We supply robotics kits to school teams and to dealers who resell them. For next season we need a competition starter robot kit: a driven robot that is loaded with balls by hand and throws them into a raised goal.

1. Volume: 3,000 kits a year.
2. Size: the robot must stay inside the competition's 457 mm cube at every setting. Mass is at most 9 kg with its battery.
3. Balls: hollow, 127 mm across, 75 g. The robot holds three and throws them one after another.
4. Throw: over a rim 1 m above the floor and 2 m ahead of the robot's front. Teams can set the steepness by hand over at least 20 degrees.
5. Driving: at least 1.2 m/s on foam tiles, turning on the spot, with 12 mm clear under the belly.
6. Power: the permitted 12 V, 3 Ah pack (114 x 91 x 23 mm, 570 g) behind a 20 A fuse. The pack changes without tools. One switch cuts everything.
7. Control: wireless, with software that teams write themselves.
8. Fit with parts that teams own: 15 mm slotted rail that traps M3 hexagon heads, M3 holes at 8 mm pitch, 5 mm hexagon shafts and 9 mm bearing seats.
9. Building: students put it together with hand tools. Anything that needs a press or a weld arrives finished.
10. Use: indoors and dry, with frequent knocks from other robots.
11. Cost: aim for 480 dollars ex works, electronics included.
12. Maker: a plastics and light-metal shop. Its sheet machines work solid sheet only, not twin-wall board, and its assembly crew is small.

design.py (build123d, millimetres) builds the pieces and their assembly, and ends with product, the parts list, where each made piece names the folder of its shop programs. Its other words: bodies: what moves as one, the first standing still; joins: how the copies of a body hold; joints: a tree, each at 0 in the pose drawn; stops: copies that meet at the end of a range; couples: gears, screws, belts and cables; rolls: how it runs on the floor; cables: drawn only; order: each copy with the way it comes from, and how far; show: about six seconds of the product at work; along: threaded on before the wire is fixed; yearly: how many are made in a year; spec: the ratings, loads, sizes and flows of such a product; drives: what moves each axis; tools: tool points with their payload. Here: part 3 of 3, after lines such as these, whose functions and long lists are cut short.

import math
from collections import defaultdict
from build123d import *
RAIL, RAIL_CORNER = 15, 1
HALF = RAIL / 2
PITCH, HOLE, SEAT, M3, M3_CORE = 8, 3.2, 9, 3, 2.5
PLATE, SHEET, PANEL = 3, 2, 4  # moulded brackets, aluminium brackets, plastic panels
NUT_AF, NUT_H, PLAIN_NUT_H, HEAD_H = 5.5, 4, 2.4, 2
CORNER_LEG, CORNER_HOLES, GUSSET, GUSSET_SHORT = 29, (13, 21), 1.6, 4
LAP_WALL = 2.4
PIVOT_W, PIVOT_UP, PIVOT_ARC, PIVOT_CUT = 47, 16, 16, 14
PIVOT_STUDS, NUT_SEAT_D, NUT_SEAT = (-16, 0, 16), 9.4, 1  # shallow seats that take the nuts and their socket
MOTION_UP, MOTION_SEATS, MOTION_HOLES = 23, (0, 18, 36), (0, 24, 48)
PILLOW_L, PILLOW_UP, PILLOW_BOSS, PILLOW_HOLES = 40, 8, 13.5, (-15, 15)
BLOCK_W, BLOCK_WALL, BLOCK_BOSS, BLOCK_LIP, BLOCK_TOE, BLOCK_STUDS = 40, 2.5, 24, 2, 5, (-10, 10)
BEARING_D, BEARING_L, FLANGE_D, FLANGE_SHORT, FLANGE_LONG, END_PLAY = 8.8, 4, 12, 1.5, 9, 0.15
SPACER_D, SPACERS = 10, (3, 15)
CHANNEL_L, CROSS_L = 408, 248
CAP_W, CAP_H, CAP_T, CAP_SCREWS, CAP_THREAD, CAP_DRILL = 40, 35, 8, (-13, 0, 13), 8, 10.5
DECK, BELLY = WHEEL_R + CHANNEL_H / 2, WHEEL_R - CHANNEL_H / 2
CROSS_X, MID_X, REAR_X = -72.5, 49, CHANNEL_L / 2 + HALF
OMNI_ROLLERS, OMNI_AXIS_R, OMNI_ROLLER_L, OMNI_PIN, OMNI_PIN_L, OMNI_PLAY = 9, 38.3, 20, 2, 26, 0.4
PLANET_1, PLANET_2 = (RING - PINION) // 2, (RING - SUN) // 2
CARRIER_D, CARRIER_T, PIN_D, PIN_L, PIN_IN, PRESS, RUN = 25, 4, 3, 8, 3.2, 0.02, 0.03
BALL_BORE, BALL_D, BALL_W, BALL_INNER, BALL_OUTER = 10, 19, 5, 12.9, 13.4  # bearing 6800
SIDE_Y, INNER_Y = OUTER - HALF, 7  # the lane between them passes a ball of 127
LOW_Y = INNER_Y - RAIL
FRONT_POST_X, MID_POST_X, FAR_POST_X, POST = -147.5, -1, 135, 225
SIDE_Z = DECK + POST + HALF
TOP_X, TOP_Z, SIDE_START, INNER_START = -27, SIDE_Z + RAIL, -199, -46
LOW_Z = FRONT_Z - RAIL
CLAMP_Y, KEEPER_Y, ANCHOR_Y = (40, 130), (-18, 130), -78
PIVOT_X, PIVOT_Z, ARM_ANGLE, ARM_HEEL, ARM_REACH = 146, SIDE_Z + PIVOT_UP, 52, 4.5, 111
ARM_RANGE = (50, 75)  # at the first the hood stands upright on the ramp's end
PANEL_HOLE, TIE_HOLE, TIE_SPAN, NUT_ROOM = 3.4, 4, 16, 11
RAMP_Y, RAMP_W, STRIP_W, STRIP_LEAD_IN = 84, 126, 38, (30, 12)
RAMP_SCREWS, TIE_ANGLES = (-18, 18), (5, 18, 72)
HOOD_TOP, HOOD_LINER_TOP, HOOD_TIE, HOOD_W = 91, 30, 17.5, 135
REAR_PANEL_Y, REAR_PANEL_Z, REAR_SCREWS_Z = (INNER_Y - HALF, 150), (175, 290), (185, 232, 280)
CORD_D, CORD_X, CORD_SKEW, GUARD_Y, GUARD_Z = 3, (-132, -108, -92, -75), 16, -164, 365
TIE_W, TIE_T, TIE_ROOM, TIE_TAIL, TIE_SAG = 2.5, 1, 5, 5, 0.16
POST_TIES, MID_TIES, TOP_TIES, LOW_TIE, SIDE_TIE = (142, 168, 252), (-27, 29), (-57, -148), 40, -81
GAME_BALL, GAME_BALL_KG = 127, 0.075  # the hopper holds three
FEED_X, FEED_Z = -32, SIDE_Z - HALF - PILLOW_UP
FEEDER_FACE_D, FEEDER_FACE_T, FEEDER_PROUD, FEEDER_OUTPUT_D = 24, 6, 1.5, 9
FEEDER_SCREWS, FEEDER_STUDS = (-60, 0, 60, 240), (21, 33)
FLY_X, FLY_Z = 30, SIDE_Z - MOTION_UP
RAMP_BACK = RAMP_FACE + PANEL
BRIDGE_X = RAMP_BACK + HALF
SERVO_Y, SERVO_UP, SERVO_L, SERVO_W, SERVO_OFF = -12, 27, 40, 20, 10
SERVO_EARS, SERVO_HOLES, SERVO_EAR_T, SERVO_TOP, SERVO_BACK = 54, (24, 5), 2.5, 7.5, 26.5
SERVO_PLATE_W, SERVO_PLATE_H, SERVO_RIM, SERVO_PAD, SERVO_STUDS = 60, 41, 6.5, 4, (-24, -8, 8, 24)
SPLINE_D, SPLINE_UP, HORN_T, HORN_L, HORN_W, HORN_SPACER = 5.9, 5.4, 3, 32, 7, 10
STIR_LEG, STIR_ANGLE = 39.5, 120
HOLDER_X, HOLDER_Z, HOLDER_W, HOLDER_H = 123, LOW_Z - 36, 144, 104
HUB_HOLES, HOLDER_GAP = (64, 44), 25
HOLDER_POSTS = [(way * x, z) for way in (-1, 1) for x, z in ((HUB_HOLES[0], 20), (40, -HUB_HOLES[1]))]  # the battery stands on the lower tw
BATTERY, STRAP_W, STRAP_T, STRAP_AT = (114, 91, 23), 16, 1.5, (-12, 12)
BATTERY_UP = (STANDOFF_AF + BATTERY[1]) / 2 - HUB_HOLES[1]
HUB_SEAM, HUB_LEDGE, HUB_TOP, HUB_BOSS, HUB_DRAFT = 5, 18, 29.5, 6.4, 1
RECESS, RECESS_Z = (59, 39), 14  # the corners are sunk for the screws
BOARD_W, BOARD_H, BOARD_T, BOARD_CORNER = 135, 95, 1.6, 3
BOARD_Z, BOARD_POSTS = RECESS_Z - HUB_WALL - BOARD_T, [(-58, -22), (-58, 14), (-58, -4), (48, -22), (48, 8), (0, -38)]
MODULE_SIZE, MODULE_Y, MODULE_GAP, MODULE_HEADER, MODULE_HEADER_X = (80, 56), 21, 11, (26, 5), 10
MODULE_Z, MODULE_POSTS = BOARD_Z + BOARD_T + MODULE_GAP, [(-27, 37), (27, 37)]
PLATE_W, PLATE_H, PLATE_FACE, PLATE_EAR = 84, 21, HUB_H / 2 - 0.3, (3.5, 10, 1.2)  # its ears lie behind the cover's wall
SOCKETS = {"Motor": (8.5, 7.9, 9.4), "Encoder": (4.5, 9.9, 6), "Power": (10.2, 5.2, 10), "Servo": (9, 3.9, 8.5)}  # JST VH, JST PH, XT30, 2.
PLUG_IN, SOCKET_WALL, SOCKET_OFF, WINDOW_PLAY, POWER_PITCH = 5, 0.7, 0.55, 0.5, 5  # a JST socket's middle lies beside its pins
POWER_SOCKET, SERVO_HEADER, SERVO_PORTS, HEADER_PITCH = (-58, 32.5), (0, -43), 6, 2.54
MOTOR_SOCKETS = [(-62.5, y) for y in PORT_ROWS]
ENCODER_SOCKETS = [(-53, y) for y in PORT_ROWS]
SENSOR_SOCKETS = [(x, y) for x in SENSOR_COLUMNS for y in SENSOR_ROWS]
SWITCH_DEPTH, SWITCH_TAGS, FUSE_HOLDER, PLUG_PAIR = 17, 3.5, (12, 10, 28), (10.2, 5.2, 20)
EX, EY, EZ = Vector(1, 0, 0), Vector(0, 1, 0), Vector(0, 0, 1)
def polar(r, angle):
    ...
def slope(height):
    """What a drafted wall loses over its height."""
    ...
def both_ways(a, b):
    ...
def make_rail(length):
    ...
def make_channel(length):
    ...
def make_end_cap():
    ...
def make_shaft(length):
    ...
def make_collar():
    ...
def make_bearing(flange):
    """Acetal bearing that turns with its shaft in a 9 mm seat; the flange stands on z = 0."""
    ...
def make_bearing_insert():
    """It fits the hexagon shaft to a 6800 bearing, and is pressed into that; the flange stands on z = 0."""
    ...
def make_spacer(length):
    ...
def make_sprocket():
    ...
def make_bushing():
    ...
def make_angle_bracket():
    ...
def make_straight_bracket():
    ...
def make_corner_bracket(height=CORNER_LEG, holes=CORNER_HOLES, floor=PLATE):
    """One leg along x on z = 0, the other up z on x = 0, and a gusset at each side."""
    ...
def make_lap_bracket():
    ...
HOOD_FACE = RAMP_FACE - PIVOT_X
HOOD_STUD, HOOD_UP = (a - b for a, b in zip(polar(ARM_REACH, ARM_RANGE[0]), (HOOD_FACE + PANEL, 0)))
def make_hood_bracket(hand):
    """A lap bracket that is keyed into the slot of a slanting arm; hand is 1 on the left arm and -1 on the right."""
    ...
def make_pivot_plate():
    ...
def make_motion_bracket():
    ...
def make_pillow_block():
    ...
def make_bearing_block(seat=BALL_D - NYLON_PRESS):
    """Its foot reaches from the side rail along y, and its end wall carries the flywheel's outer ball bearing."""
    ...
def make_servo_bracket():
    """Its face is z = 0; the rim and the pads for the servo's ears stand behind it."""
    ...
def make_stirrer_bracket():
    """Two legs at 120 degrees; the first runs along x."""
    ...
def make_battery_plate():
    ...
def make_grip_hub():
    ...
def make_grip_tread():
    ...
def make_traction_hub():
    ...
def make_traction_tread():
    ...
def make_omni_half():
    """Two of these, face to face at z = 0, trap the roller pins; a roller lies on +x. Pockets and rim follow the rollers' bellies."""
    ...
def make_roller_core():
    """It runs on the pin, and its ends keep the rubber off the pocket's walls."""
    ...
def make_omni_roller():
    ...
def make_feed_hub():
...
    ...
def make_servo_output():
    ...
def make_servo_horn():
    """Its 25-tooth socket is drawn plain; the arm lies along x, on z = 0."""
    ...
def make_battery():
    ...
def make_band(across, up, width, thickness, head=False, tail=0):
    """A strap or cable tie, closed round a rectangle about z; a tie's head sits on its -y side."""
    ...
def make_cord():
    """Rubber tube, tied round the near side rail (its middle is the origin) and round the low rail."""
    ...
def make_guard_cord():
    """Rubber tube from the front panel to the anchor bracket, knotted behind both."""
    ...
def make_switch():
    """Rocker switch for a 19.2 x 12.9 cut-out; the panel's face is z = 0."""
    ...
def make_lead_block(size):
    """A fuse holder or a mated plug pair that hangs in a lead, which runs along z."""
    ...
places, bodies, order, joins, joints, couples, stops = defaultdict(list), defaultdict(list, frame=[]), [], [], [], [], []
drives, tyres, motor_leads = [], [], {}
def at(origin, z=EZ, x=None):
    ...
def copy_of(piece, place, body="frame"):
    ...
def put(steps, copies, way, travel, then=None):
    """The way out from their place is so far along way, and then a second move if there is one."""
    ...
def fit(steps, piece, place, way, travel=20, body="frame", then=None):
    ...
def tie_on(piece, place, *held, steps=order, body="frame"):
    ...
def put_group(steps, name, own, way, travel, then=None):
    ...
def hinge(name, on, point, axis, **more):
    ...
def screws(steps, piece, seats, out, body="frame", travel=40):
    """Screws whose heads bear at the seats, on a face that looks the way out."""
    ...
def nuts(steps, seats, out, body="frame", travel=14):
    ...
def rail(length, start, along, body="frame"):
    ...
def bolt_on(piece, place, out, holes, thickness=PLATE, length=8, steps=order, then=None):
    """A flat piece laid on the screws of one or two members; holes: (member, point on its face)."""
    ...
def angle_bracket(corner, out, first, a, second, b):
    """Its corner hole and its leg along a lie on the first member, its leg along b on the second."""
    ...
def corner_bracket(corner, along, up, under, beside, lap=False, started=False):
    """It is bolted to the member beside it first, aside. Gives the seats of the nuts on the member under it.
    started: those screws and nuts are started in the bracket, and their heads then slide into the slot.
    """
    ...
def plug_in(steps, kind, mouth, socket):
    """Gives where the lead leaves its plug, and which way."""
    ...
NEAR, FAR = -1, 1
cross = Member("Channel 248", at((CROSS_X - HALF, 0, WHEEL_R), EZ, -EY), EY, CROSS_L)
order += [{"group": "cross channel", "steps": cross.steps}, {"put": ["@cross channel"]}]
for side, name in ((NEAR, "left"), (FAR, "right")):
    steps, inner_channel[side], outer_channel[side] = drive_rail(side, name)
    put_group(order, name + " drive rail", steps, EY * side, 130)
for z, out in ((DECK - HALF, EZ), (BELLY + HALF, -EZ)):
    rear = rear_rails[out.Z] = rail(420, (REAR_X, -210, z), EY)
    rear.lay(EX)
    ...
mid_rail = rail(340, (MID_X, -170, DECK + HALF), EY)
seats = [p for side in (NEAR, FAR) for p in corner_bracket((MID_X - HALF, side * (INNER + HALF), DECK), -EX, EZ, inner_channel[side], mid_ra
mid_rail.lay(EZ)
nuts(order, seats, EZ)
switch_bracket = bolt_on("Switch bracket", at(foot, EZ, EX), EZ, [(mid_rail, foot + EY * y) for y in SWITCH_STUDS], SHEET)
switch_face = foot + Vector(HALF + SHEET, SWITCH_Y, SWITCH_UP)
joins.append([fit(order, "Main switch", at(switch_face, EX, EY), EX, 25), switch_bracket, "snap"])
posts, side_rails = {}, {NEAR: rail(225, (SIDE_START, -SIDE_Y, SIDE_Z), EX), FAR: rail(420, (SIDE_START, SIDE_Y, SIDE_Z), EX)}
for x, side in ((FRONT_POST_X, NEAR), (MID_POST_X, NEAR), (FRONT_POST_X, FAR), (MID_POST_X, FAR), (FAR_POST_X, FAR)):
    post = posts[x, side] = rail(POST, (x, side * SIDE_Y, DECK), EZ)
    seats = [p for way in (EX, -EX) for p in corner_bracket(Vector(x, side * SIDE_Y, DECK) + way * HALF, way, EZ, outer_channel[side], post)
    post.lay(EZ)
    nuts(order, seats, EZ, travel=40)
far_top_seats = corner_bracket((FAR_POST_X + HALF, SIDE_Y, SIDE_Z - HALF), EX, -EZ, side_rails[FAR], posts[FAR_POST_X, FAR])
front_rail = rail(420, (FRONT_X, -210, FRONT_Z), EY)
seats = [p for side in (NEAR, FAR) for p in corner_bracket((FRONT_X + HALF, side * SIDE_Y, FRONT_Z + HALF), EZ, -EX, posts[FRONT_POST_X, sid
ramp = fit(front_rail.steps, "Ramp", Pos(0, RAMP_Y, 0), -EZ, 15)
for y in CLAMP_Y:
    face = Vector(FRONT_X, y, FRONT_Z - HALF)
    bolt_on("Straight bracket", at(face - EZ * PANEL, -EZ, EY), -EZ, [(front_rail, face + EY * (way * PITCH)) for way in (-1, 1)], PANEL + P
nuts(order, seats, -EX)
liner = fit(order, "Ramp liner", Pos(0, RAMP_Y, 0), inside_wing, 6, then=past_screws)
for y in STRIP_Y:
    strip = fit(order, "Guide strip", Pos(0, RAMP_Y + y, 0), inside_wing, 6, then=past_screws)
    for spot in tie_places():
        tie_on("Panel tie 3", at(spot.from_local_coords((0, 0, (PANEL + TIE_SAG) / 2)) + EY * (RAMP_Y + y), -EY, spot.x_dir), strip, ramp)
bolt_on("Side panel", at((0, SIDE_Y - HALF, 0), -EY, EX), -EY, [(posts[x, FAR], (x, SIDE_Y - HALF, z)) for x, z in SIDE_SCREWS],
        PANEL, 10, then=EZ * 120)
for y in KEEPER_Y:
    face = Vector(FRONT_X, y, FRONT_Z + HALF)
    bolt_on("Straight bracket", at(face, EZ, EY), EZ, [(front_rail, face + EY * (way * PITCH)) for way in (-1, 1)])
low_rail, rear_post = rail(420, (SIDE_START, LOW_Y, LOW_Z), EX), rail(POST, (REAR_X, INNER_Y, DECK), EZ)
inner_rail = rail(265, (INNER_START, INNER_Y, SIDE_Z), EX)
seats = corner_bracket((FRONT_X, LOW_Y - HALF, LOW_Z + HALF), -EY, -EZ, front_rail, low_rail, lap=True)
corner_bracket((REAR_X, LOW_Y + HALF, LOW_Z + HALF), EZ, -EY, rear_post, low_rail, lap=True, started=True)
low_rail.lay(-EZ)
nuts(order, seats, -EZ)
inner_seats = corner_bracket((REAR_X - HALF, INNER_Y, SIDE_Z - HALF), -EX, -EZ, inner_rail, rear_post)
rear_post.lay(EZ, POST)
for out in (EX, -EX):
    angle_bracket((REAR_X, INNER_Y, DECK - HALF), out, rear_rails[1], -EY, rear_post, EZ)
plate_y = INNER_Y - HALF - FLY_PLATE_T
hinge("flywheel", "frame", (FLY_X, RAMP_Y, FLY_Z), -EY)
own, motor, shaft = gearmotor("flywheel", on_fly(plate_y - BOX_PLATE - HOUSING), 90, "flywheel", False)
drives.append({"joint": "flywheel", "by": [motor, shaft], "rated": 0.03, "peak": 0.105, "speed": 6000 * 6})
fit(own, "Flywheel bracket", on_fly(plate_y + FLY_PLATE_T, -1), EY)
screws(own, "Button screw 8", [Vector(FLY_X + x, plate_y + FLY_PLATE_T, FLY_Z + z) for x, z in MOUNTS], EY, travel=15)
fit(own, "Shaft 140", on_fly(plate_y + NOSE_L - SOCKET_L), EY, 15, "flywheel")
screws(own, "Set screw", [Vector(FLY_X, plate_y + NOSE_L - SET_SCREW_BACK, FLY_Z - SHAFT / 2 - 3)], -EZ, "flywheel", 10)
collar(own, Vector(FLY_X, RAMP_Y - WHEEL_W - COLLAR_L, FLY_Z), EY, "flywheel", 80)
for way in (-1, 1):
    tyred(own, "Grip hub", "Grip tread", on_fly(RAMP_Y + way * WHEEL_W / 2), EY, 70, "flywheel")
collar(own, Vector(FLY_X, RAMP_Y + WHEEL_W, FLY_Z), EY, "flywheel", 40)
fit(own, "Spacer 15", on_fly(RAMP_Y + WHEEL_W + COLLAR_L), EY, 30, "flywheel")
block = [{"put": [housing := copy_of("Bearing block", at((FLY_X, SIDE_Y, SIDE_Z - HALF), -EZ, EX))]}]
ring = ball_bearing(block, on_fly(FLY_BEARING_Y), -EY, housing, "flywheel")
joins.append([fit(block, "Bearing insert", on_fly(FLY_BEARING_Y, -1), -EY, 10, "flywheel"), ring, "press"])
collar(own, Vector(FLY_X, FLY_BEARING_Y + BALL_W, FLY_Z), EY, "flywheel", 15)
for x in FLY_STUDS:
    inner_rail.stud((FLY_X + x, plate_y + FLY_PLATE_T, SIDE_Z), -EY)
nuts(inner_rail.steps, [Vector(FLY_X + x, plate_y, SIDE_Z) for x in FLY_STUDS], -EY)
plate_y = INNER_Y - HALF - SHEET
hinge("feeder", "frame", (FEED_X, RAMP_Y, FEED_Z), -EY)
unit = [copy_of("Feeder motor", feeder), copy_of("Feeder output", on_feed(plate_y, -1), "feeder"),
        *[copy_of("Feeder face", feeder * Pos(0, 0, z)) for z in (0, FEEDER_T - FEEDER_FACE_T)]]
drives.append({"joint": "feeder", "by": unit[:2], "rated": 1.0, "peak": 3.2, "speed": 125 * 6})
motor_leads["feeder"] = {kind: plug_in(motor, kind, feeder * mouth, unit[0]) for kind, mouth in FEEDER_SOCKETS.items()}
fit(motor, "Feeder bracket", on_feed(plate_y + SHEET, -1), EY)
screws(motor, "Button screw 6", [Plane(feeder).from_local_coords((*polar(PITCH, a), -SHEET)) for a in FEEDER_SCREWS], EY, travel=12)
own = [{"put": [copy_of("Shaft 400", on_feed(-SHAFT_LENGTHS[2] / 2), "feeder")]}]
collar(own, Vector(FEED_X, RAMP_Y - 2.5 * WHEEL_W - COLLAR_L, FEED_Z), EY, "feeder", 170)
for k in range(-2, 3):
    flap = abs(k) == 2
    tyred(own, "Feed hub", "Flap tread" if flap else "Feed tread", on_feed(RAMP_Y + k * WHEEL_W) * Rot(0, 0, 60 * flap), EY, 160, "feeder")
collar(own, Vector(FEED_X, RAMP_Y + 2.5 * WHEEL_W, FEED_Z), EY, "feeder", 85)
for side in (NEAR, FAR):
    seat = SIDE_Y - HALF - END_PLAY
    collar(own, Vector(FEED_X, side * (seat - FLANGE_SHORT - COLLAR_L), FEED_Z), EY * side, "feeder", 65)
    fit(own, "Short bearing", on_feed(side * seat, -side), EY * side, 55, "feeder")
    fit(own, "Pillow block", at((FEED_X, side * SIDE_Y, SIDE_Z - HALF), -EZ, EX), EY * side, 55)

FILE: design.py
for x in FEEDER_STUDS:
    inner_rail.stud((FEED_X + x, plate_y + SHEET, SIDE_Z), -EY)
nuts(inner_rail.steps, [Vector(FEED_X + x, plate_y, SIDE_Z) for x in FEEDER_STUDS], -EY)

# ---- Inner rail, side rails and top rails
inner_rail.lay(EZ, 110)
nuts(order, inner_seats, -EZ)
angle_bracket((REAR_X, INNER_Y, SIDE_Z), -EY, inner_rail, -EX, rear_post, -EZ)
for side, side_rail in side_rails.items():
    side_rail.lay(EZ)
    studs = [Vector(x, side * SIDE_Y, SIDE_Z - HALF) for x in [FEED_X + x for x in PILLOW_HOLES] + [FLY_X + x for x in BLOCK_STUDS] * (side == FAR)]
    for point in studs:
        side_rail.stud(point, -EZ)
    nuts(order, [point - EZ * PLATE for point in studs], -EZ)
    for x in (FRONT_POST_X, MID_POST_X):
        for out in (EY, -EY):
            angle_bracket((x, side * SIDE_Y, SIDE_Z), out, side_rail, -EX, posts[x, side], -EZ)
nuts(order, far_top_seats, -EZ)

top_rail = rail(420, (TOP_X, -210, TOP_Z), EY)
laps = [(side_rails[side], side * SIDE_Y, way) for side in (NEAR, FAR) for way in (EX, -EX)] + [(inner_rail, INNER_Y, EX)]
seats = [p for under, y, way in laps for p in corner_bracket(Vector(TOP_X, y, SIDE_Z + HALF) + way * HALF, way, EZ, under, top_rail, lap=True)]
top_rail.lay(EZ)
nuts(order, seats, EZ)

bridge = rail(165, (BRIDGE_X, INNER_Y - HALF + 1, TOP_Z), EY)
for under, y in ((inner_rail, INNER_Y), (side_rails[FAR], SIDE_Y)):
    corner_bracket((BRIDGE_X - HALF, y, SIDE_Z + HALF), -EX, EZ, under, bridge, lap=True, started=True)
for y in RAMP_SCREWS:
    bridge.stud((RAMP_BACK, RAMP_Y + y, TOP_Z), -EX, 10)
bridge.lay(EX, 60)
nuts(order, [Vector(RAMP_BACK - PANEL, RAMP_Y + y, TOP_Z) for y in RAMP_SCREWS], -EX, travel=30)

# ---- Battery and controller
back = LOW_Y - HALF
on_holder = lambda x, z, out: Vector(HOLDER_X + x, back - out, HOLDER_Z + z)
holder = bolt_on("Battery plate", at(on_holder(0, 0, PLATE), EY, -EX), -EY, [(low_rail, on_holder(k * HUB_HOLES[0], LOW_Z - HOLDER_Z, 0)) for k in (-1, 1)])
hub = at(on_holder(0, 0, 2 * PLATE + HOLDER_GAP), -EY, EX)
own = [{"put": [copy_of("Battery plate", hub * Pos(0, 0, -PLATE))]}]
put(own, [copy_of("Standoff 25", at(on_holder(x, z, PLATE), -EY, EX)) for x, z in HOLDER_POSTS], EY, 10)
screws(own, "Countersunk screw 8", [on_holder(x, z, 2 * PLATE + HOLDER_GAP) for x, z in HOLDER_POSTS], -EY, travel=12)
fit(own, "Controller base", hub, -EY)
board = copy_of("Controller board", hub * Pos(0, 0, BOARD_Z))
stack = [{"put": [board]}]
on_board = lambda x, y: hub * Pos(x, y, BOARD_Z + BOARD_T)
sockets = {p: copy_of(piece, on_board(*p)) for piece, spots in (("Power socket", [POWER_SOCKET]), ("Servo header", [SERVO_HEADER]), ("Motor socket", MOTOR_SOCKETS),
                                                                ("Signal socket", ENCODER_SOCKETS + SENSOR_SOCKETS)) for p in spots}
joins.extend([socket, board, "solder"] for socket in put(stack, list(sockets.values()), -EY, 20))
put(stack, [copy_of("Standoff 11", on_board(*p)) for p in MODULE_POSTS], -EY, 10)
screws(stack, "Button screw 6", [on_board(*p).position + EY * BOARD_T for p in MODULE_POSTS], EY, travel=10)
joins.append([fit(stack, "Processor module", hub, -EY), board, "solder"])  # only its socket is soldered
screws(stack, "Button screw 6", [on_board(*p).position - EY * (MODULE_GAP + BOARD_T) for p in MODULE_POSTS], -EY, travel=10)
fit(stack, "Port plate", hub * at((0, PLATE_FACE, HUB_SEAM), -EY, EX), EZ, 10)
put_group(own, "boards", stack, -EY, 20)
own.append({"put": [copy_of("Controller cover", hub)], "from": [0, -1, 0], "travel": 25})
screws(own, "Hex screw 25", [on_holder(x, z, 2 * PLATE + HOLDER_GAP + RECESS_Z) for x, z in both_ways(*HUB_HOLES)], -EY, travel=30)
nuts(own, [on_holder(x, z, PLATE + HOLDER_GAP) for x, z in both_ways(*HUB_HOLES)], EY)
put_group(order, "controller", own, -EY, 8, EZ * 200)
screws(order, "Countersunk screw 8", [on_holder(x, z, 0) for x, z in HOLDER_POSTS], EY, travel=12)
battery = fit(order, "Battery", at(on_holder(0, BATTERY_UP, PLATE), -EY, EX), EZ, 100)  # it lifts out between the plates
for z in STRAP_AT:
    tie_on("Battery strap", at(on_holder(0, z, (PLATE + BATTERY[2]) / 2), EZ, EX), battery, holder)  # closed by hook and loop, not knotted

# ---- Agitator
face = Vector(TOP_X - HALF, SERVO_Y - SERVO_OFF, TOP_Z)
ears = face + Vector(SERVO_PAD, 0, SERVO_UP)
spindle = ears + EY * SERVO_OFF
hinge("agitator", "frame", spindle, -EX)
bolt_on("Servo bracket", at(face - EX * PLATE, EX, EY), -EX, [(top_rail, face + EY * y) for y in SERVO_STUDS])
servo = at(ears, -EX, EY)
unit = put(order, [copy_of("Servo", servo), copy_of("Servo output", at(spindle - EX * SERVO_TOP, -EX, EY), "agitator")], EX, 20)
drives.append({"joint": "agitator", "by": unit, "rated": 0.35, "peak": 1.1, "speed": 58 * 6})  # on the 5 V rail
screws(order, "Cap screw 16", [ears + Vector(-SERVO_PAD - PLATE, y, z) for y, z in both_ways(*SERVO_HOLES)], -EX, travel=20)
nuts(order, [ears + Vector(SERVO_EAR_T, y, z) for y, z in both_ways(*SERVO_HOLES)], EX)
on_horn = lambda up, out: spindle + Vector(-SERVO_TOP - SPLINE_UP - out, 0, up)
joins.append([fit(order, "Servo horn", at(on_horn(0, 0), -EX, EZ), -EX, 10, "agitator"), unit[1], "press"])  # a sliding fit on 25 splines, kept by the centre screw
screws(order, "Button screw 8", [on_horn(0, HORN_T)], -EX, "agitator", 10)
put(order, [copy_of("Horn spacer", at(on_horn(way * PITCH, HORN_T), -EX), "agitator") for way in (-1, 1)], -EX, 10)
knee, reach = on_horn(2 * PITCH, HORN_T + HORN_SPACER), Vector(0, *polar(1, 270 - STIR_ANGLE))
own = [{"put": [copy_of("Stirrer bracket", at(knee, -EX, -EZ), "agitator")]}]
fit(own, "Stirrer bracket", at(knee + reach * (5 * PITCH), EX, Vector(0, *polar(1, 90 + STIR_ANGLE))), EX, 10, "agitator")
screws(own, "Hex screw 10", [knee + reach * (k * PITCH) - EX * PLATE for k in (1, 3)], -EX, "agitator", 12)
nuts(own, [knee + reach * (k * PITCH) + EX * PLATE for k in (1, 3)], EX, "agitator")
put_group(order, "stirrer", own, -EX, 20)
screws(order, "Hex screw 16", [on_horn(way * PITCH, HORN_T + HORN_SPACER + PLATE) for way in (-1, 1)], -EX, "agitator", 25)

# ---- Ramp arms and hood. The hood turns the ball, which leaves the ramp upright, forward by up to 25 degrees
slant = lambda angle: Vector(*polar(1, angle)).rotate(Axis.X, 90)
arm_way, hood_back, hood_up = (slant(ARM_ANGLE - a) for a in (0, ARM_RANGE[0], ARM_RANGE[0] - 90))
on_hood = lambda y, up, depth: Vector(PIVOT_X, y, PIVOT_Z) + hood_up * up + hood_back * (HOOD_FACE + depth)
for under, y, inward, hand in ((inner_rail, INNER_Y, EY, "Left"), (side_rails[FAR], SIDE_Y, -EY, "Right")):
    pivot = Vector(PIVOT_X, y, PIVOT_Z)
    arm = rail(120, pivot - arm_way * ARM_HEEL, arm_way, "ramp")
    arm.stud(tip := pivot + arm_way * ARM_REACH + inward * HALF, inward)
    fit(arm.steps, hand + " hood bracket", at(tip - hood_back * HOOD_STUD, hood_back, inward), inward, 10, "ramp")
    nuts(arm.steps, [tip + inward * (PLATE - slope(HOOD_STUD - LAP_WALL - 2))], inward, "ramp")
    arm.lay(EZ)
    for out in (EY, -EY):
        face = Vector(PIVOT_X, y, SIDE_Z) + out * HALF
        screw, nut = (6, "Plain nut") if out == inward else (8, "Lock nut")  # low nuts on the ball's side, with threadlocker
        fixings = [(under, face + EX * x) for x in PIVOT_STUDS] + [(arm, pivot + out * HALF)]
        for member, point in fixings:
            member.stud(point, out, screw)
        arm.stud(in_slot := pivot + arm_way * PIVOT_ARC + out * HALF, out)
        plate = fit(order, "Pivot plate", at(face, out, EZ.cross(out)), out, 10)
        put(order, [copy_of(nut, at(point + out * (PLATE - NUT_SEAT), out), member.body) for member, point in fixings], out, 14)
        clamp = nuts(order, [in_slot + out * PLATE], out, "ramp")[0]
        if y == SIDE_Y and out == EY:  # a screw in the slot, whose head stops the arm
            seat = pivot + out * HALF + slant(ARM_RANGE[1] + math.degrees(math.asin((HALF + NUT_AF / 2) / PIVOT_ARC))) * PIVOT_ARC
            stop_screw = fit(order, "Hex screw 10", at(seat, -out, slant(ARM_RANGE[1])), -out, 12)
            nuts(order, [seat + out * PLATE], out)
own = [{"put": [hood := copy_of("Hood", at(on_hood(HOOD_Y, 0, 0), hood_back, EY), "ramp")]}]
fit(own, "Hood liner", at(on_hood(RAMP_Y, 0, -PANEL), hood_back, EY), -hood_back, 10, "ramp")
for y in STRIP_Y:
    strip = fit(own, "Hood strip", at(on_hood(RAMP_Y + y, 0, -2 * PANEL), hood_back, EY), -hood_back, 10, "ramp")
    tie_on("Panel tie 3", at(on_hood(RAMP_Y + y, HOOD_TIE, -PANEL / 2), -EY, hood_up), strip, hood, steps=own, body="ramp")
put_group(order, "hood with liner", own, -hood_back, 10, EZ * 110)

screws(order, "Hex screw 12", [on_hood(HOOD_Y + y, HOOD_UP, 0) for y in HOOD_SCREWS], -hood_back, "ramp", 14)
nuts(order, [on_hood(HOOD_Y + y, HOOD_UP, PANEL + LAP_WALL) for y in HOOD_SCREWS], hood_back, "ramp")
RAMP_RANGE = [angle - ARM_ANGLE for angle in ARM_RANGE]
hinge("ramp", "frame", (PIVOT_X, HOOD_Y, PIVOT_Z), -EY, range=RAMP_RANGE, holds_by=[clamp, plate])
stops += [{"joint": "ramp", "at": angle, "between": pair} for angle, pair in zip(RAMP_RANGE, ([hood, ramp], [arm.copy, stop_screw]))]

# ---- Hopper
for side, side_rail in side_rails.items():
    corner = Vector(SIDE_START, side * SIDE_Y, SIDE_Z + HALF)
    bolt_on("Corner bracket", at(corner, EZ, EX), EZ, [(side_rail, corner + EX * x) for x in CORNER_HOLES])
front_panel = fit(order, "Front panel", Pos(0, 0, 0), -EX, 50)
screws(order, "Hex screw 16", [Vector(SIDE_START - PANEL, y, z) for y, z in FRONT_HOLES], -EX, travel=20)
nuts(order, [Vector(SIDE_START + PLATE - slope(z - SIDE_Z - HALF - PLATE - 2), y, z) for y, z in FRONT_HOLES], EX)
bolt_on("Rear panel", at((REAR_X + HALF, 0, 0), EX, EY), EX, [(rear_post, (REAR_X + HALF, INNER_Y, z)) for z in REAR_SCREWS_Z], PANEL, 10)
face = Vector(TOP_X + HALF, ANCHOR_Y, TOP_Z)
anchor = bolt_on("Motion bracket", at(face + EX * PLATE, -EX, -EY), EX, [(top_rail, face - EY * y) for y in MOTION_HOLES])
tie_on("Guard cord", Pos(0, 0, 0), front_panel, anchor)
for x in CORD_X:
    tie_on("Hopper cord", Pos(x, -SIDE_Y, SIDE_Z), side_rails[NEAR].copy, low_rail.copy)

# ---- Wiring
# The battery (12 V) feeds the controller through a 20 A fuse, the main switch, which is the stop, and XT30 plugs (30 A), on 14 AWG.
# A suppressor diode at the inlet clips surges, and blows the fuse if the battery is reversed.
# Motor rail, 12 V: four H-bridges, each behind a 10 A fuse and a shunt, and each on an 18 AWG pair: flywheel and both drives (8.5 A at stall), feeder (4.4 A).
# Board and plugs bear all four at stall. The controller reads each shunt: it holds the sum to 18 A, ramps reversals and stops a stalled motor.
# Servo rail, 5 V, 3 A from a converter of its own, with a 2 A resettable fuse for each two ports: the servo (2 A at stall, three-core lead).
# Logic rail, 5 V, 3 A from a second converter: processor module (0.8 A) and two 3.3 V regulators. One feeds the microcontroller and the inertial sensor (0.1 A);
# the other feeds the sensor ports and the four encoders (four-core leads) through a 0.5 A resettable fuse. The bridges brake the motors.
cables = []


def on_hub(kind, port, x=0):
    return plug_in(order, kind, on_board(*port) * Pos(x, 0, SOCKETS[kind][2]), sockets[port])


def in_line(piece, middle, way, length):
    """A piece that hangs in a lead. Gives both its ends."""
    middle, way = Vector(middle), Vector(way).normalized()
    order.append({"put": [copy_of(piece, at(middle, way, way.cross(EY)))], "in_place": "threaded"})  # crimped or soldered into its lead
    return [(middle + way * (k * length / 2), way * k) for k in (1, -1)]


def pole(end, sign):
    """The plus (1) or minus (-1) contact at either end of a plug pair."""
    return end[0] + end[1].cross(EY).normalized() * (sign * math.copysign(POWER_PITCH / 2, end[1].Z)), end[1]


def lead(d, colours, start, points, end):
    """A bundle of cores."""
    spots = [start[0], *map(Vector, points), end[0]]
    ways = [start[1], *[((c - b).normalized() + (b - a).normalized()).normalized() for a, b, c in zip(spots, spots[1:], spots[2:])], -end[1]]
    side = Vector(1, 2, 3)
    sides = [side := (side - way * side.dot(way)).normalized() for way in ways]
    for k, colour in enumerate(colours):
        a, b = polar(d / 2 / math.sin(math.pi / len(colours)) if colours[1:] else 0, 360 / len(colours) * k)
        cables.append({"d": d, "finish": colour + " plastic",
                       "through": [["frame", list(p + s * a + way.cross(s) * b), list(way)] for p, s, way in zip(spots, sides, ways)]})


RED, DARK, BLUE, WHITE = "#c8202c", "#26262a", "#1c48a8", "white"
cells = (on_holder(-BATTERY[0] / 2, BATTERY_UP + BATTERY[1] / 2 - 7, PLATE + BATTERY[2] / 2), -EX)
fuse = in_line("Fuse holder", (15, -52, 170), (1, 0, 2), FUSE_HOLDER[2])
first, second = (in_line("Plug pair", middle, (-1, 0, 3), PLUG_PAIR[2]) for middle in ((22, -60, 124), (34, -54, 124)))
terminals = [(switch_face + Vector(-SWITCH_DEPTH, way * SWITCH_TAGS, 0), -EX) for way in (1, -1)]
supply = on_hub("Power", POWER_SOCKET)
lead(3, [RED], (cells[0] + EZ * 2, -EX), [(50, -32, 198), (35, -41, 197)], fuse[0])
lead(3, [RED], fuse[1], [(7, -54, 149)], pole(first[0], 1))
lead(3, [DARK], (cells[0] - EZ * 2, -EX), [(46, -30, 189), (25, -31, 180), (6, -36, 170), (-1, -48, 161), (12, -60, 149)], pole(first[0], -1))
lead(3, [RED], pole(first[1], 1), [(15, -62, 90), (11, -79, 87), (22, -90, 98)], terminals[0])
lead(3, [RED], terminals[1], [(24, -95, 98), (12, -82, 86), (20, -62, 86), (35, -54, 98)], pole(second[1], 1))
lead(3, [DARK], pole(first[1], -1), [(22, -58, 93), (19, -37, 86), (33, -29, 91), (46, -44, 100)], pole(second[1], -1))
lead(3, [RED], pole(second[0], 1), [(27, -46, 152), (36, -51, 176), (35, -79, 191), (56, -90, 189)], (supply[0] + EX * POWER_PITCH / 2, -EY))
lead(3, [DARK], pole(second[0], -1), [(31, -49, 150), (34, -52, 174), (36, -78, 185), (53, -85, 185)], (supply[0] - EX * POWER_PITCH / 2, -EY))

ROUTES = {  # from each motor to the controller, with the spare length in loops: power pair, encoder lead
    "flywheel": ([(36, -82, 232), (42, -94, 203), (52, -90, 180)], [(25, -82, 234), (44, -101, 207), (66, -92, 180)]),
    "feeder": ([(14, -22, 205), (30, -19, 199), (43, -18, 188), (41, -20, 168), (29, -17, 148), (21, -14, 118), (10, -8, 97), (-6, -1, 85), (-17, 3, 97), (-8, 1, 112),
                (13, -24, 110), (28, -40, 144), (33, -74, 160), (50, -85, 159)],
               [(13, -15, 206), (29, -16, 203), (39, -18, 193), (43, -19, 180), (24, -21, 169), (9, -18, 154), (5, -20, 120), (-4, -26, 114), (-14, -28, 126), (-4, -24, 140),
                (20, -26, 131), (42, -42, 138), (46, -72, 148), (61, -88, 152)]),
    "right": ([(131, 16, 85), (100, 24, 78), (71, 52, 62), (50, 69, 58), (37, 53, 65), (39, 30, 73), (39, -24, 76), (36, -46, 81), (14, -42, 106), (-5, -34, 122), (-13, -26, 138),
               (-1, -15, 143), (24, -24, 124), (45, -44, 124), (38, -76, 132), (51, -85, 139)],
              [(142, 20, 84), (104, 30, 83), (72, 56, 62), (46, 76, 60), (34, 54, 72), (39, 29, 78), (39, -28, 78), (40, -38, 90), (47, -46, 120), (47, -70, 129), (61, -88, 134)]),
    "left": ([(142, -20, 87), (110, -29, 77), (78, -34, 80), (56, -36, 92), (46, -37, 112), (42, -54, 120), (37, -76, 122), (50, -85, 122)],
             [(131, -18, 82), (104, -22, 74), (76, -28, 76), (63, -42, 86), (66, -64, 92), (69, -79, 105), (70, -78, 119)]),
}
for k, (name, routes) in enumerate(ROUTES.items()):
    for kind, port, d, colours, route in zip(("Motor", "Encoder"), (MOTOR_SOCKETS[k], ENCODER_SOCKETS[k]), (2.2, 1.2), ([RED, DARK], [BLUE, WHITE, RED, DARK]), routes):
        lead(d, colours, motor_leads[name][kind], route, on_hub(kind, port))
lead(1.3, [WHITE, RED, DARK], (ears + Vector(SERVO_BACK - 2, -SERVO_L / 2, 0), -EY),
     [(-12, -52, 333), (-17, -56, 316), (-8, -76, 310), (-7, -129, 313), (-13, -143, 312), (-13, -143, 293), (-3, -143, 270), (-1, -150, 252), (-1, -150, 205), (-5, -151, 167), (-5, -150, 143),
      (-16, -148, 122), (-19, -147, 108), (-12, -141, 98), (-13, -136, 84), (0, -131, 78), (5, -139, 104), (3, -151, 142), (16, -147, 155), (30, -140, 144),
      (54, -110, 126), (72, -96, 114), (90, -86, 109)], on_hub("Servo", SERVO_HEADER, SERVO_PINS[0]))
for member, room, spots in ((posts[MID_POST_X, NEAR], EY, [(MID_POST_X, -SIDE_Y, z) for z in POST_TIES]), (mid_rail, -EX, [(MID_X, y, DECK + HALF) for y in MID_TIES]),
                            (top_rail, EX, [(TOP_X, y, TOP_Z) for y in TOP_TIES]), (low_rail, -EY, [(LOW_TIE, LOW_Y, LOW_Z)]), (side_rails[NEAR], EY, [(SIDE_TIE, -SIDE_Y, SIDE_Z)])):
    for spot in spots:
        tie_on("Rail tie", at(Vector(spot) + room * (TIE_ROOM / 2), member.along, room.cross(member.along)), member.copy)


def copies(piece, shape):
    return [place * shape for place in places[piece]]


if __name__ == "__main__":
    assembly = Compound(children=[
        *copies("Rail 120", make_rail(120)),  # Rail 120
        *copies("Rail 165", make_rail(165)),  # Rail 165
        *copies("Rail 225", make_rail(225)),  # Rail 225
        *copies("Rail 265", make_rail(265)),  # Rail 265
        *copies("Rail 340", make_rail(340)),  # Rail 340
        *copies("Rail 420", make_rail(420)),  # Rail 420
        *copies("Channel 408", make_channel(CHANNEL_L)),  # Channel 408
        *copies("Channel 248", make_channel(CROSS_L)),  # Channel 248
        *copies("End cap", make_end_cap()),  # End cap
        *copies("Shaft 90", make_shaft(90)),  # Shaft 90
        *copies("Shaft 140", make_shaft(140)),  # Shaft 140
        *copies("Shaft 400", make_shaft(400)),  # Shaft 400
        *copies("Collar", make_collar()),  # Collar
        *copies("Short bearing", make_bearing(FLANGE_SHORT)),  # Short bearing
        *copies("Long bearing", make_bearing(FLANGE_LONG)),  # Long bearing
        *copies("Bearing insert", make_bearing_insert()),  # Bearing insert
        *copies("Spacer 3", make_spacer(SPACERS[0])),  # Spacer 3
        *copies("Spacer 15", make_spacer(SPACERS[1])),  # Spacer 15
        *copies("Sprocket", make_sprocket()),  # Sprocket
        *copies("Tension bushing", make_bushing()),  # Tension bushing
        *copies("Angle bracket", make_angle_bracket()),  # Angle bracket
        *copies("Straight bracket", make_straight_bracket()),  # Straight bracket
        *copies("Corner bracket", make_corner_bracket()),  # Corner bracket
        *copies("Lap bracket", make_lap_bracket()),  # Lap bracket
        *copies("Left hood bracket", make_hood_bracket(1)),  # Left hood bracket
        *copies("Right hood bracket", make_hood_bracket(-1)),  # Right hood bracket
        *copies("Pivot plate", make_pivot_plate()),  # Pivot plate
        *copies("Motion bracket", make_motion_bracket()),  # Motion bracket
        *copies("Pillow block", make_pillow_block()),  # Pillow block
        *copies("Bearing block", make_bearing_block()),  # Bearing block
        *copies("Servo bracket", make_servo_bracket()),  # Servo bracket
        *copies("Stirrer bracket", make_stirrer_bracket()),  # Stirrer bracket
        *copies("Battery plate", make_battery_plate()),  # Battery plate
        *copies("Ring gear", make_ring_gear()),  # Ring gear
        *copies("Grip hub", make_grip_hub()),  # Grip hub
        *copies("Traction hub", make_traction_hub()),  # Traction hub
        *copies("Omni half", make_omni_half()),  # Omni half
        *copies("Roller core", make_roller_core()),  # Roller core
        *copies("Feed hub", make_feed_hub()),  # Feed hub
        *copies("Grip tread", make_grip_tread()),  # Grip tread
        *copies("Traction tread", make_traction_tread()),  # Traction tread
        *copies("Omni roller", make_omni_roller()),  # Omni roller
        *copies("Feed tread", make_feed_tread()),  # Feed tread
        *copies("Flap tread", make_flap_tread()),  # Flap tread
        *copies("Pinion", make_pinion()),  # Pinion
        *copies("Planet 21", make_planet(PLANET_1)),  # Planet 21
        *copies("Planet 17", make_planet(PLANET_2)),  # Planet 17
        *copies("Sun gear", make_sun()),  # Sun gear
        *copies("Carrier", make_carrier()),  # Carrier
        *copies("Output carrier", make_output_carrier()),  # Output carrier
        *copies("Flywheel coupling", make_coupling()),  # Flywheel coupling
        *copies("Thrust washer", make_thrust_washer()),  # Thrust washer
        *copies("Motor plate", make_motor_plate()),  # Motor plate
        *copies("Output housing", make_output_housing()),  # Output housing
        *copies("Drive bracket", make_drive_bracket()),  # Drive bracket
        *copies("Flywheel bracket", make_flywheel_bracket()),  # Flywheel bracket
        *copies("Feeder bracket", make_feeder_bracket()),  # Feeder bracket
        *copies("Switch bracket", make_switch_bracket()),  # Switch bracket
        *copies("Front panel", make_front_panel()),  # Front panel
        *copies("Ramp", make_ramp(0)),  # Ramp
        *copies("Ramp liner", make_ramp(1)),  # Ramp liner
        *copies("Guide strip", make_ramp(2)),  # Guide strip
        *copies("Hood", make_hood()),  # Hood
        *copies("Hood liner", make_hood_liner()),  # Hood liner
        *copies("Hood strip", make_hood_strip()),  # Hood strip
        *copies("Side panel", make_side_panel()),  # Side panel
        *copies("Rear panel", make_rear_panel()),  # Rear panel
        *copies("Controller base", make_controller_base()),  # Controller base
        *copies("Controller cover", make_controller_cover()),  # Controller cover
        *copies("Port plate", make_port_plate()),  # Port plate
        *copies("Controller board", make_controller_board()),  # Controller board
        *copies("Hex screw 6", make_screw(6)),  # Hex screw 6
        *copies("Hex screw 8", make_screw(8)),  # Hex screw 8
        *copies("Hex screw 10", make_screw(10)),  # Hex screw 10
        *copies("Hex screw 12", make_screw(12)),  # Hex screw 12
        *copies("Hex screw 16", make_screw(16)),  # Hex screw 16
        *copies("Hex screw 25", make_screw(25)),  # Hex screw 25
        *copies("Cap screw 10", make_screw(10, "cap")),  # Cap screw 10
        *copies("Cap screw 16", make_screw(16, "cap")),  # Cap screw 16
        *copies("Cap screw 30", make_screw(30, "cap")),  # Cap screw 30
        *copies("Button screw 6", make_screw(6, "button")),  # Button screw 6
        *copies("Button screw 8", make_screw(8, "button")),  # Button screw 8
        *copies("Countersunk screw 8", make_screw(8, "sunk")),  # Countersunk screw 8
        *copies("Set screw", make_screw(3, "none")),  # Set screw
        *copies("Lock nut", make_nut(True)),  # Lock nut
        *copies("Plain nut", make_nut(False)),  # Plain nut
        *copies("Planet pin", make_pin(PIN_D, PIN_L)),  # Planet pin
        *copies("Roller pin", make_pin(OMNI_PIN, OMNI_PIN_L)),  # Roller pin
        *copies("Bearing outer ring", make_sleeve(BALL_D, BALL_OUTER, BALL_W)),  # Bearing outer ring
        *copies("Bearing inner ring", make_sleeve(BALL_INNER, BALL_BORE, BALL_W)),  # Bearing inner ring
        *copies("Horn spacer", make_sleeve(6, HOLE, HORN_SPACER)),  # Horn spacer
        *copies("Standoff 40", make_standoff(CAP_W)),  # Standoff 40
        *copies("Standoff 25", make_standoff(HOLDER_GAP)),  # Standoff 25
        *copies("Standoff 11", make_standoff(MODULE_GAP)),  # Standoff 11
        *copies("Chain", make_chain()),  # Chain
        *copies("Motor", make_motor()),  # Motor
        *copies("Motor shaft", make_motor_shaft()),  # Motor shaft
        *copies("Encoder cap", make_encoder_cap()),  # Encoder cap
        *copies("Feeder motor", make_feeder_case()),  # Feeder motor
        *copies("Feeder face", make_feeder_face()),  # Feeder face
        *copies("Feeder output", make_feeder_output()),  # Feeder output
        *copies("Servo", make_servo()),  # Servo
        *copies("Servo output", make_servo_output()),  # Servo output
        *copies("Servo horn", make_servo_horn()),  # Servo horn
        *copies("Battery", make_battery()),  # Battery
        *copies("Battery strap", make_band(BATTERY[0], BATTERY[2] + PLATE, STRAP_W, STRAP_T)),  # Battery strap
        *copies("Main switch", make_switch()),  # Main switch
        *copies("Processor module", make_processor_module()),  # Processor module
        *copies("Power socket", make_socket("Power")),  # Power socket
        *copies("Motor socket", make_socket("Motor")),  # Motor socket
        *copies("Signal socket", make_socket("Encoder")),  # Signal socket
        *copies("Servo header", make_servo_header()),  # Servo header
        *copies("Panel tie 3", make_band(TIE_SPAN - 2, 3 * PANEL + TIE_SAG, TIE_W, TIE_T, True)),  # Panel tie 3
        *copies("Rail tie", make_band(RAIL, RAIL + TIE_ROOM, TIE_W, TIE_T, True, TIE_TAIL)),  # Rail tie
        *copies("Power plug", make_plug("Power")),  # Power plug
        *copies("Motor plug", make_plug("Motor")),  # Motor plug
        *copies("Encoder plug", make_plug("Encoder")),  # Encoder plug
        *copies("Servo plug", make_plug("Servo")),  # Servo plug
        *copies("Fuse holder", make_lead_block(FUSE_HOLDER)),  # Fuse holder
        *copies("Plug pair", make_lead_block(PLUG_PAIR)),  # Plug pair
        *copies("Hopper cord", make_cord()),  # Hopper cord
        *copies("Guard cord", make_guard_cord()),  # Guard cord
    ])

BLACK, ZINC = "#26262a plastic", "zinc steel"
MOTOR = "brushed DC motor 550 size, 12 V, 6000 rpm, 0.105 N m, 8.5 A stall, with magnetic encoder"
FEEDER = "geared DC motor, right-angle 72:1, 12 V, 125 rpm, 3.2 N m, 4.4 A stall, with encoder and 5 mm hexagon bore"
SERVO = "hobby servo standard size, metal gears, turns on and on, 4.8 to 7.4 V, 70 rpm and 1.3 N m at 6 V"


def made(material, finish, *names):
    return {name: {"folder": name.lower().replace(" ", "_"), "material": material, "finish": finish} for name in names}


def bought(what, material, finish, grams, threads=()):
    tapped = [{"male": False, "d": M3, "pitch": 0.5, "from": [x, y, a], "to": [x, y, b]} for x, y, a, b in threads]
    return {"bought": what, "material": material, "finish": finish, "grams": grams, **({"threads": tapped} if tapped else {})}


def standard(name, norm, *lengths):
    return {f"{name} {length}": {"bought": f"{norm} M3x{length}", "finish": ZINC} for length in lengths}


pieces = {  # screws without a lock nut go in with threadlocker
    **made("aluminium 6063-T6", "aluminium", "Rail 120", "Rail 165", "Rail 225", "Rail 265", "Rail 340", "Rail 420", "Channel 408", "Channel 248"),
    **made("aluminium 6061-T6", "aluminium", "End cap"),
    **made("stainless steel 303", "stainless steel", "Shaft 90", "Shaft 140", "Shaft 400"),
    **made("free-cutting steel 11SMnPb30", "nickel", "Collar"),
    **made("acetal (POM)", BLACK, "Short bearing", "Long bearing", "Bearing insert", "Spacer 3", "Spacer 15", "Sprocket", "Tension bushing"),
    **made("PA6-GF30", BLACK, "Angle bracket", "Straight bracket", "Corner bracket", "Lap bracket", "Pivot plate", "Motion bracket", "Pillow block", "Servo bracket", "Stirrer bracket", "Battery plate", "Ring gear",
           "Left hood bracket", "Right hood bracket", "Bearing block"),
    **made("PA6", "#ecebe8 plastic", "Grip hub", "Traction hub", "Omni half"),
    **made("PA6", "light grey plastic", "Feed hub"), **made("PA6", BLACK, "Roller core"),
    **made("TPE", "#2e2e32 rubber", "Grip tread", "Traction tread", "Omni roller"),
    **made("TPE", "#a4a4a8 rubber", "Feed tread"),
    **made("TPE", "#55555a rubber", "Flap tread"),
    **made("alloy steel 42CrMo4", "steel", "Pinion", "Planet 21", "Planet 17", "Sun gear"),
    **made("steel C45", "steel", "Carrier", "Output carrier", "Flywheel coupling"),
    **made("spring steel", "steel", "Thrust washer"),
    **made("aluminium A380", "black paint", "Motor plate", "Output housing"),
    **made("aluminium 5052-H32", "aluminium", "Drive bracket", "Flywheel bracket", "Feeder bracket"),
    **made("aluminium 5052-H32", "dark grey paint", "Switch bracket"),
    **made("PP", "#e2e2e6 plastic", "Front panel", "Ramp", "Ramp liner", "Guide strip", "Hood", "Hood liner", "Hood strip", "Side panel", "Rear panel"),
    **made("ABS", BLACK, "Controller base", "Controller cover", "Port plate"),
    **made("FR4", "green plastic", "Controller board"),
    **standard("Hex screw", "ISO4017", 6, 8, 10, 12, 16, 25), **standard("Cap screw", "ISO4762", 10, 16, 30),
    **standard("Button screw", "ISO7380", 6, 8), **standard("Countersunk screw", "ISO10642", 8),
    "Set screw": {"bought": "ISO4026 M3x3"}, "Lock nut": {"bought": "ISO10511 M3", "finish": ZINC}, "Plain nut": {"bought": "ISO4032 M3", "finish": ZINC},
    "Planet pin": bought("hardened dowel pin 3 m6 x 8, steel, ISO 8734", "hardened steel, 60 HRC", "ground steel", 0.44), "Roller pin": {"bought": "ISO2338 2x26"},
    "Bearing outer ring": {"bought": "BEARING 6800"}, "Bearing inner ring": {"bought": "BEARING 6800"},
    "Horn spacer": bought("nylon spacer sleeve 6 x 3.2 x 10", "PA6", BLACK, 0.3),
    **{f"Standoff {n}": bought(f"hexagon standoff M3 x {n}, female-female, 4.5 across flats", "aluminium", "aluminium", n / 25, standoff_threads(n))
       for n in (CAP_W, HOLDER_GAP, MODULE_GAP)},
    "Chain": bought("roller chain 04C-1 (ANSI 25), 56 pitches", "steel", "blackened steel", 50),
    "Motor": bought(MOTOR, "steel", "steel", 216, [(x, y, 0, -6) for x, y in MOTOR_HOLES]),
    "Motor shaft": bought(MOTOR, "steel", "steel", 4), "Encoder cap": bought(MOTOR, "PA6", BLACK, 14),
    "Feeder motor": bought(FEEDER, "PA6-GF30", BLACK, 170), "Feeder output": bought(FEEDER, "steel", "steel", 12),
    "Feeder face": bought(FEEDER, "brass", "brass", 12, [(x, y, 0, FEEDER_FACE_T) for x, y in FEEDER_HOLES]),
    "Servo": bought(SERVO, "PA6-GF30", "#3a3a40 plastic", 56), "Servo output": bought(SERVO, "brass", "brass", 2, [(0, 0, SPLINE_UP, SPLINE_UP - 6)]),
    "Servo horn": bought("aluminium double servo arm, 25 teeth", "aluminium", "#f08a10 paint", 2, [(way * PITCH, 0, HORN_T, 0) for way in (-1, 1)]),
    "Battery": bought("NiMH battery pack, 10 cells, 12 V 3 Ah", "nickel-metal hydride cells in a sleeve", BLACK, 570),
    "Battery strap": bought("hook-and-loop strap 16 x 330", "fabric", "black fabric", 4),
    "Main switch": bought("rocker switch 12 V 20 A", "PA6", BLACK, 5),
    "Processor module": bought("processor module 5 V 4 W with Wi-Fi, USB and HDMI", "FR4", "green plastic", 35),
    "Power socket": bought("XT30 board socket 30 A", "PA6", "yellow plastic", 1.5), "Motor socket": bought("JST VH socket, 2 poles, 10 A", "PA6", "white plastic", 0.8),

    "Signal socket": bought("JST PH socket, 4 poles", "PA6", "white plastic", 0.3), "Servo header": bought("shrouded pin header, 6 ports of 3 poles, 2.54", "PA6", BLACK, 1.5),
    "Power plug": bought("XT30 cable plug 30 A", "PA6", "yellow plastic", 1.5), "Plug pair": bought("XT30 cable plug and socket 30 A, mated", "PA6", "yellow plastic", 3),
    "Motor plug": bought("JST VH cable plug, 2 poles, 10 A", "PA6", "white plastic", 0.8), "Encoder plug": bought("JST PH cable plug, 4 poles", "PA6", "white plastic", 0.3),
    "Servo plug": bought("servo cable plug, 3 poles, 2.54", "PA6", BLACK, 0.4), "Fuse holder": bought("in-line fuse holder with mini blade fuse 32 V 20 A", "PVC", BLACK, 6),
    **{name: bought("cable tie 2.5 x 100", "PA6", BLACK, 0.2) for name in ("Panel tie 3", "Rail tie")},
    "Hopper cord": bought("latex tube 3 mm, 400 long", "rubber", "#5c5856 rubber", 2), "Guard cord": bought("latex tube 3 mm, 250 long", "rubber", "#5c5856 rubber", 1.5),
}

product = {
    "name": "Ball-launching starter robot", "yearly": 3000,
    "pieces": pieces, "bodies": bodies, "joins": joins, "joints": joints, "stops": stops, "couples": couples, "drives": drives, "order": order, "cables": cables,
    "tools": [{"on": ramp, "at": [FEED_X - GAME_BALL / 2, RAMP_Y, FEED_Z - GAME_BALL / 3], "payload_kg": 3 * GAME_BALL_KG}],
    "rolls": {"along": [-1, 0, 0], "wheels": tyres},
    "show": [{"move": {"roll": 300, "agitator": 360}, "seconds": 1.5},
             {"move": {"ramp": 18}, "seconds": 0.8},
             {"move": {"flywheel": 2160, "feeder": 720, "agitator": 1080}, "seconds": 2.5, "steady": True},
             {"move": {"roll": 0, "ramp": 0}, "seconds": 1.5}],
    "spec": {"grams": 6700, "volts": 12},
}
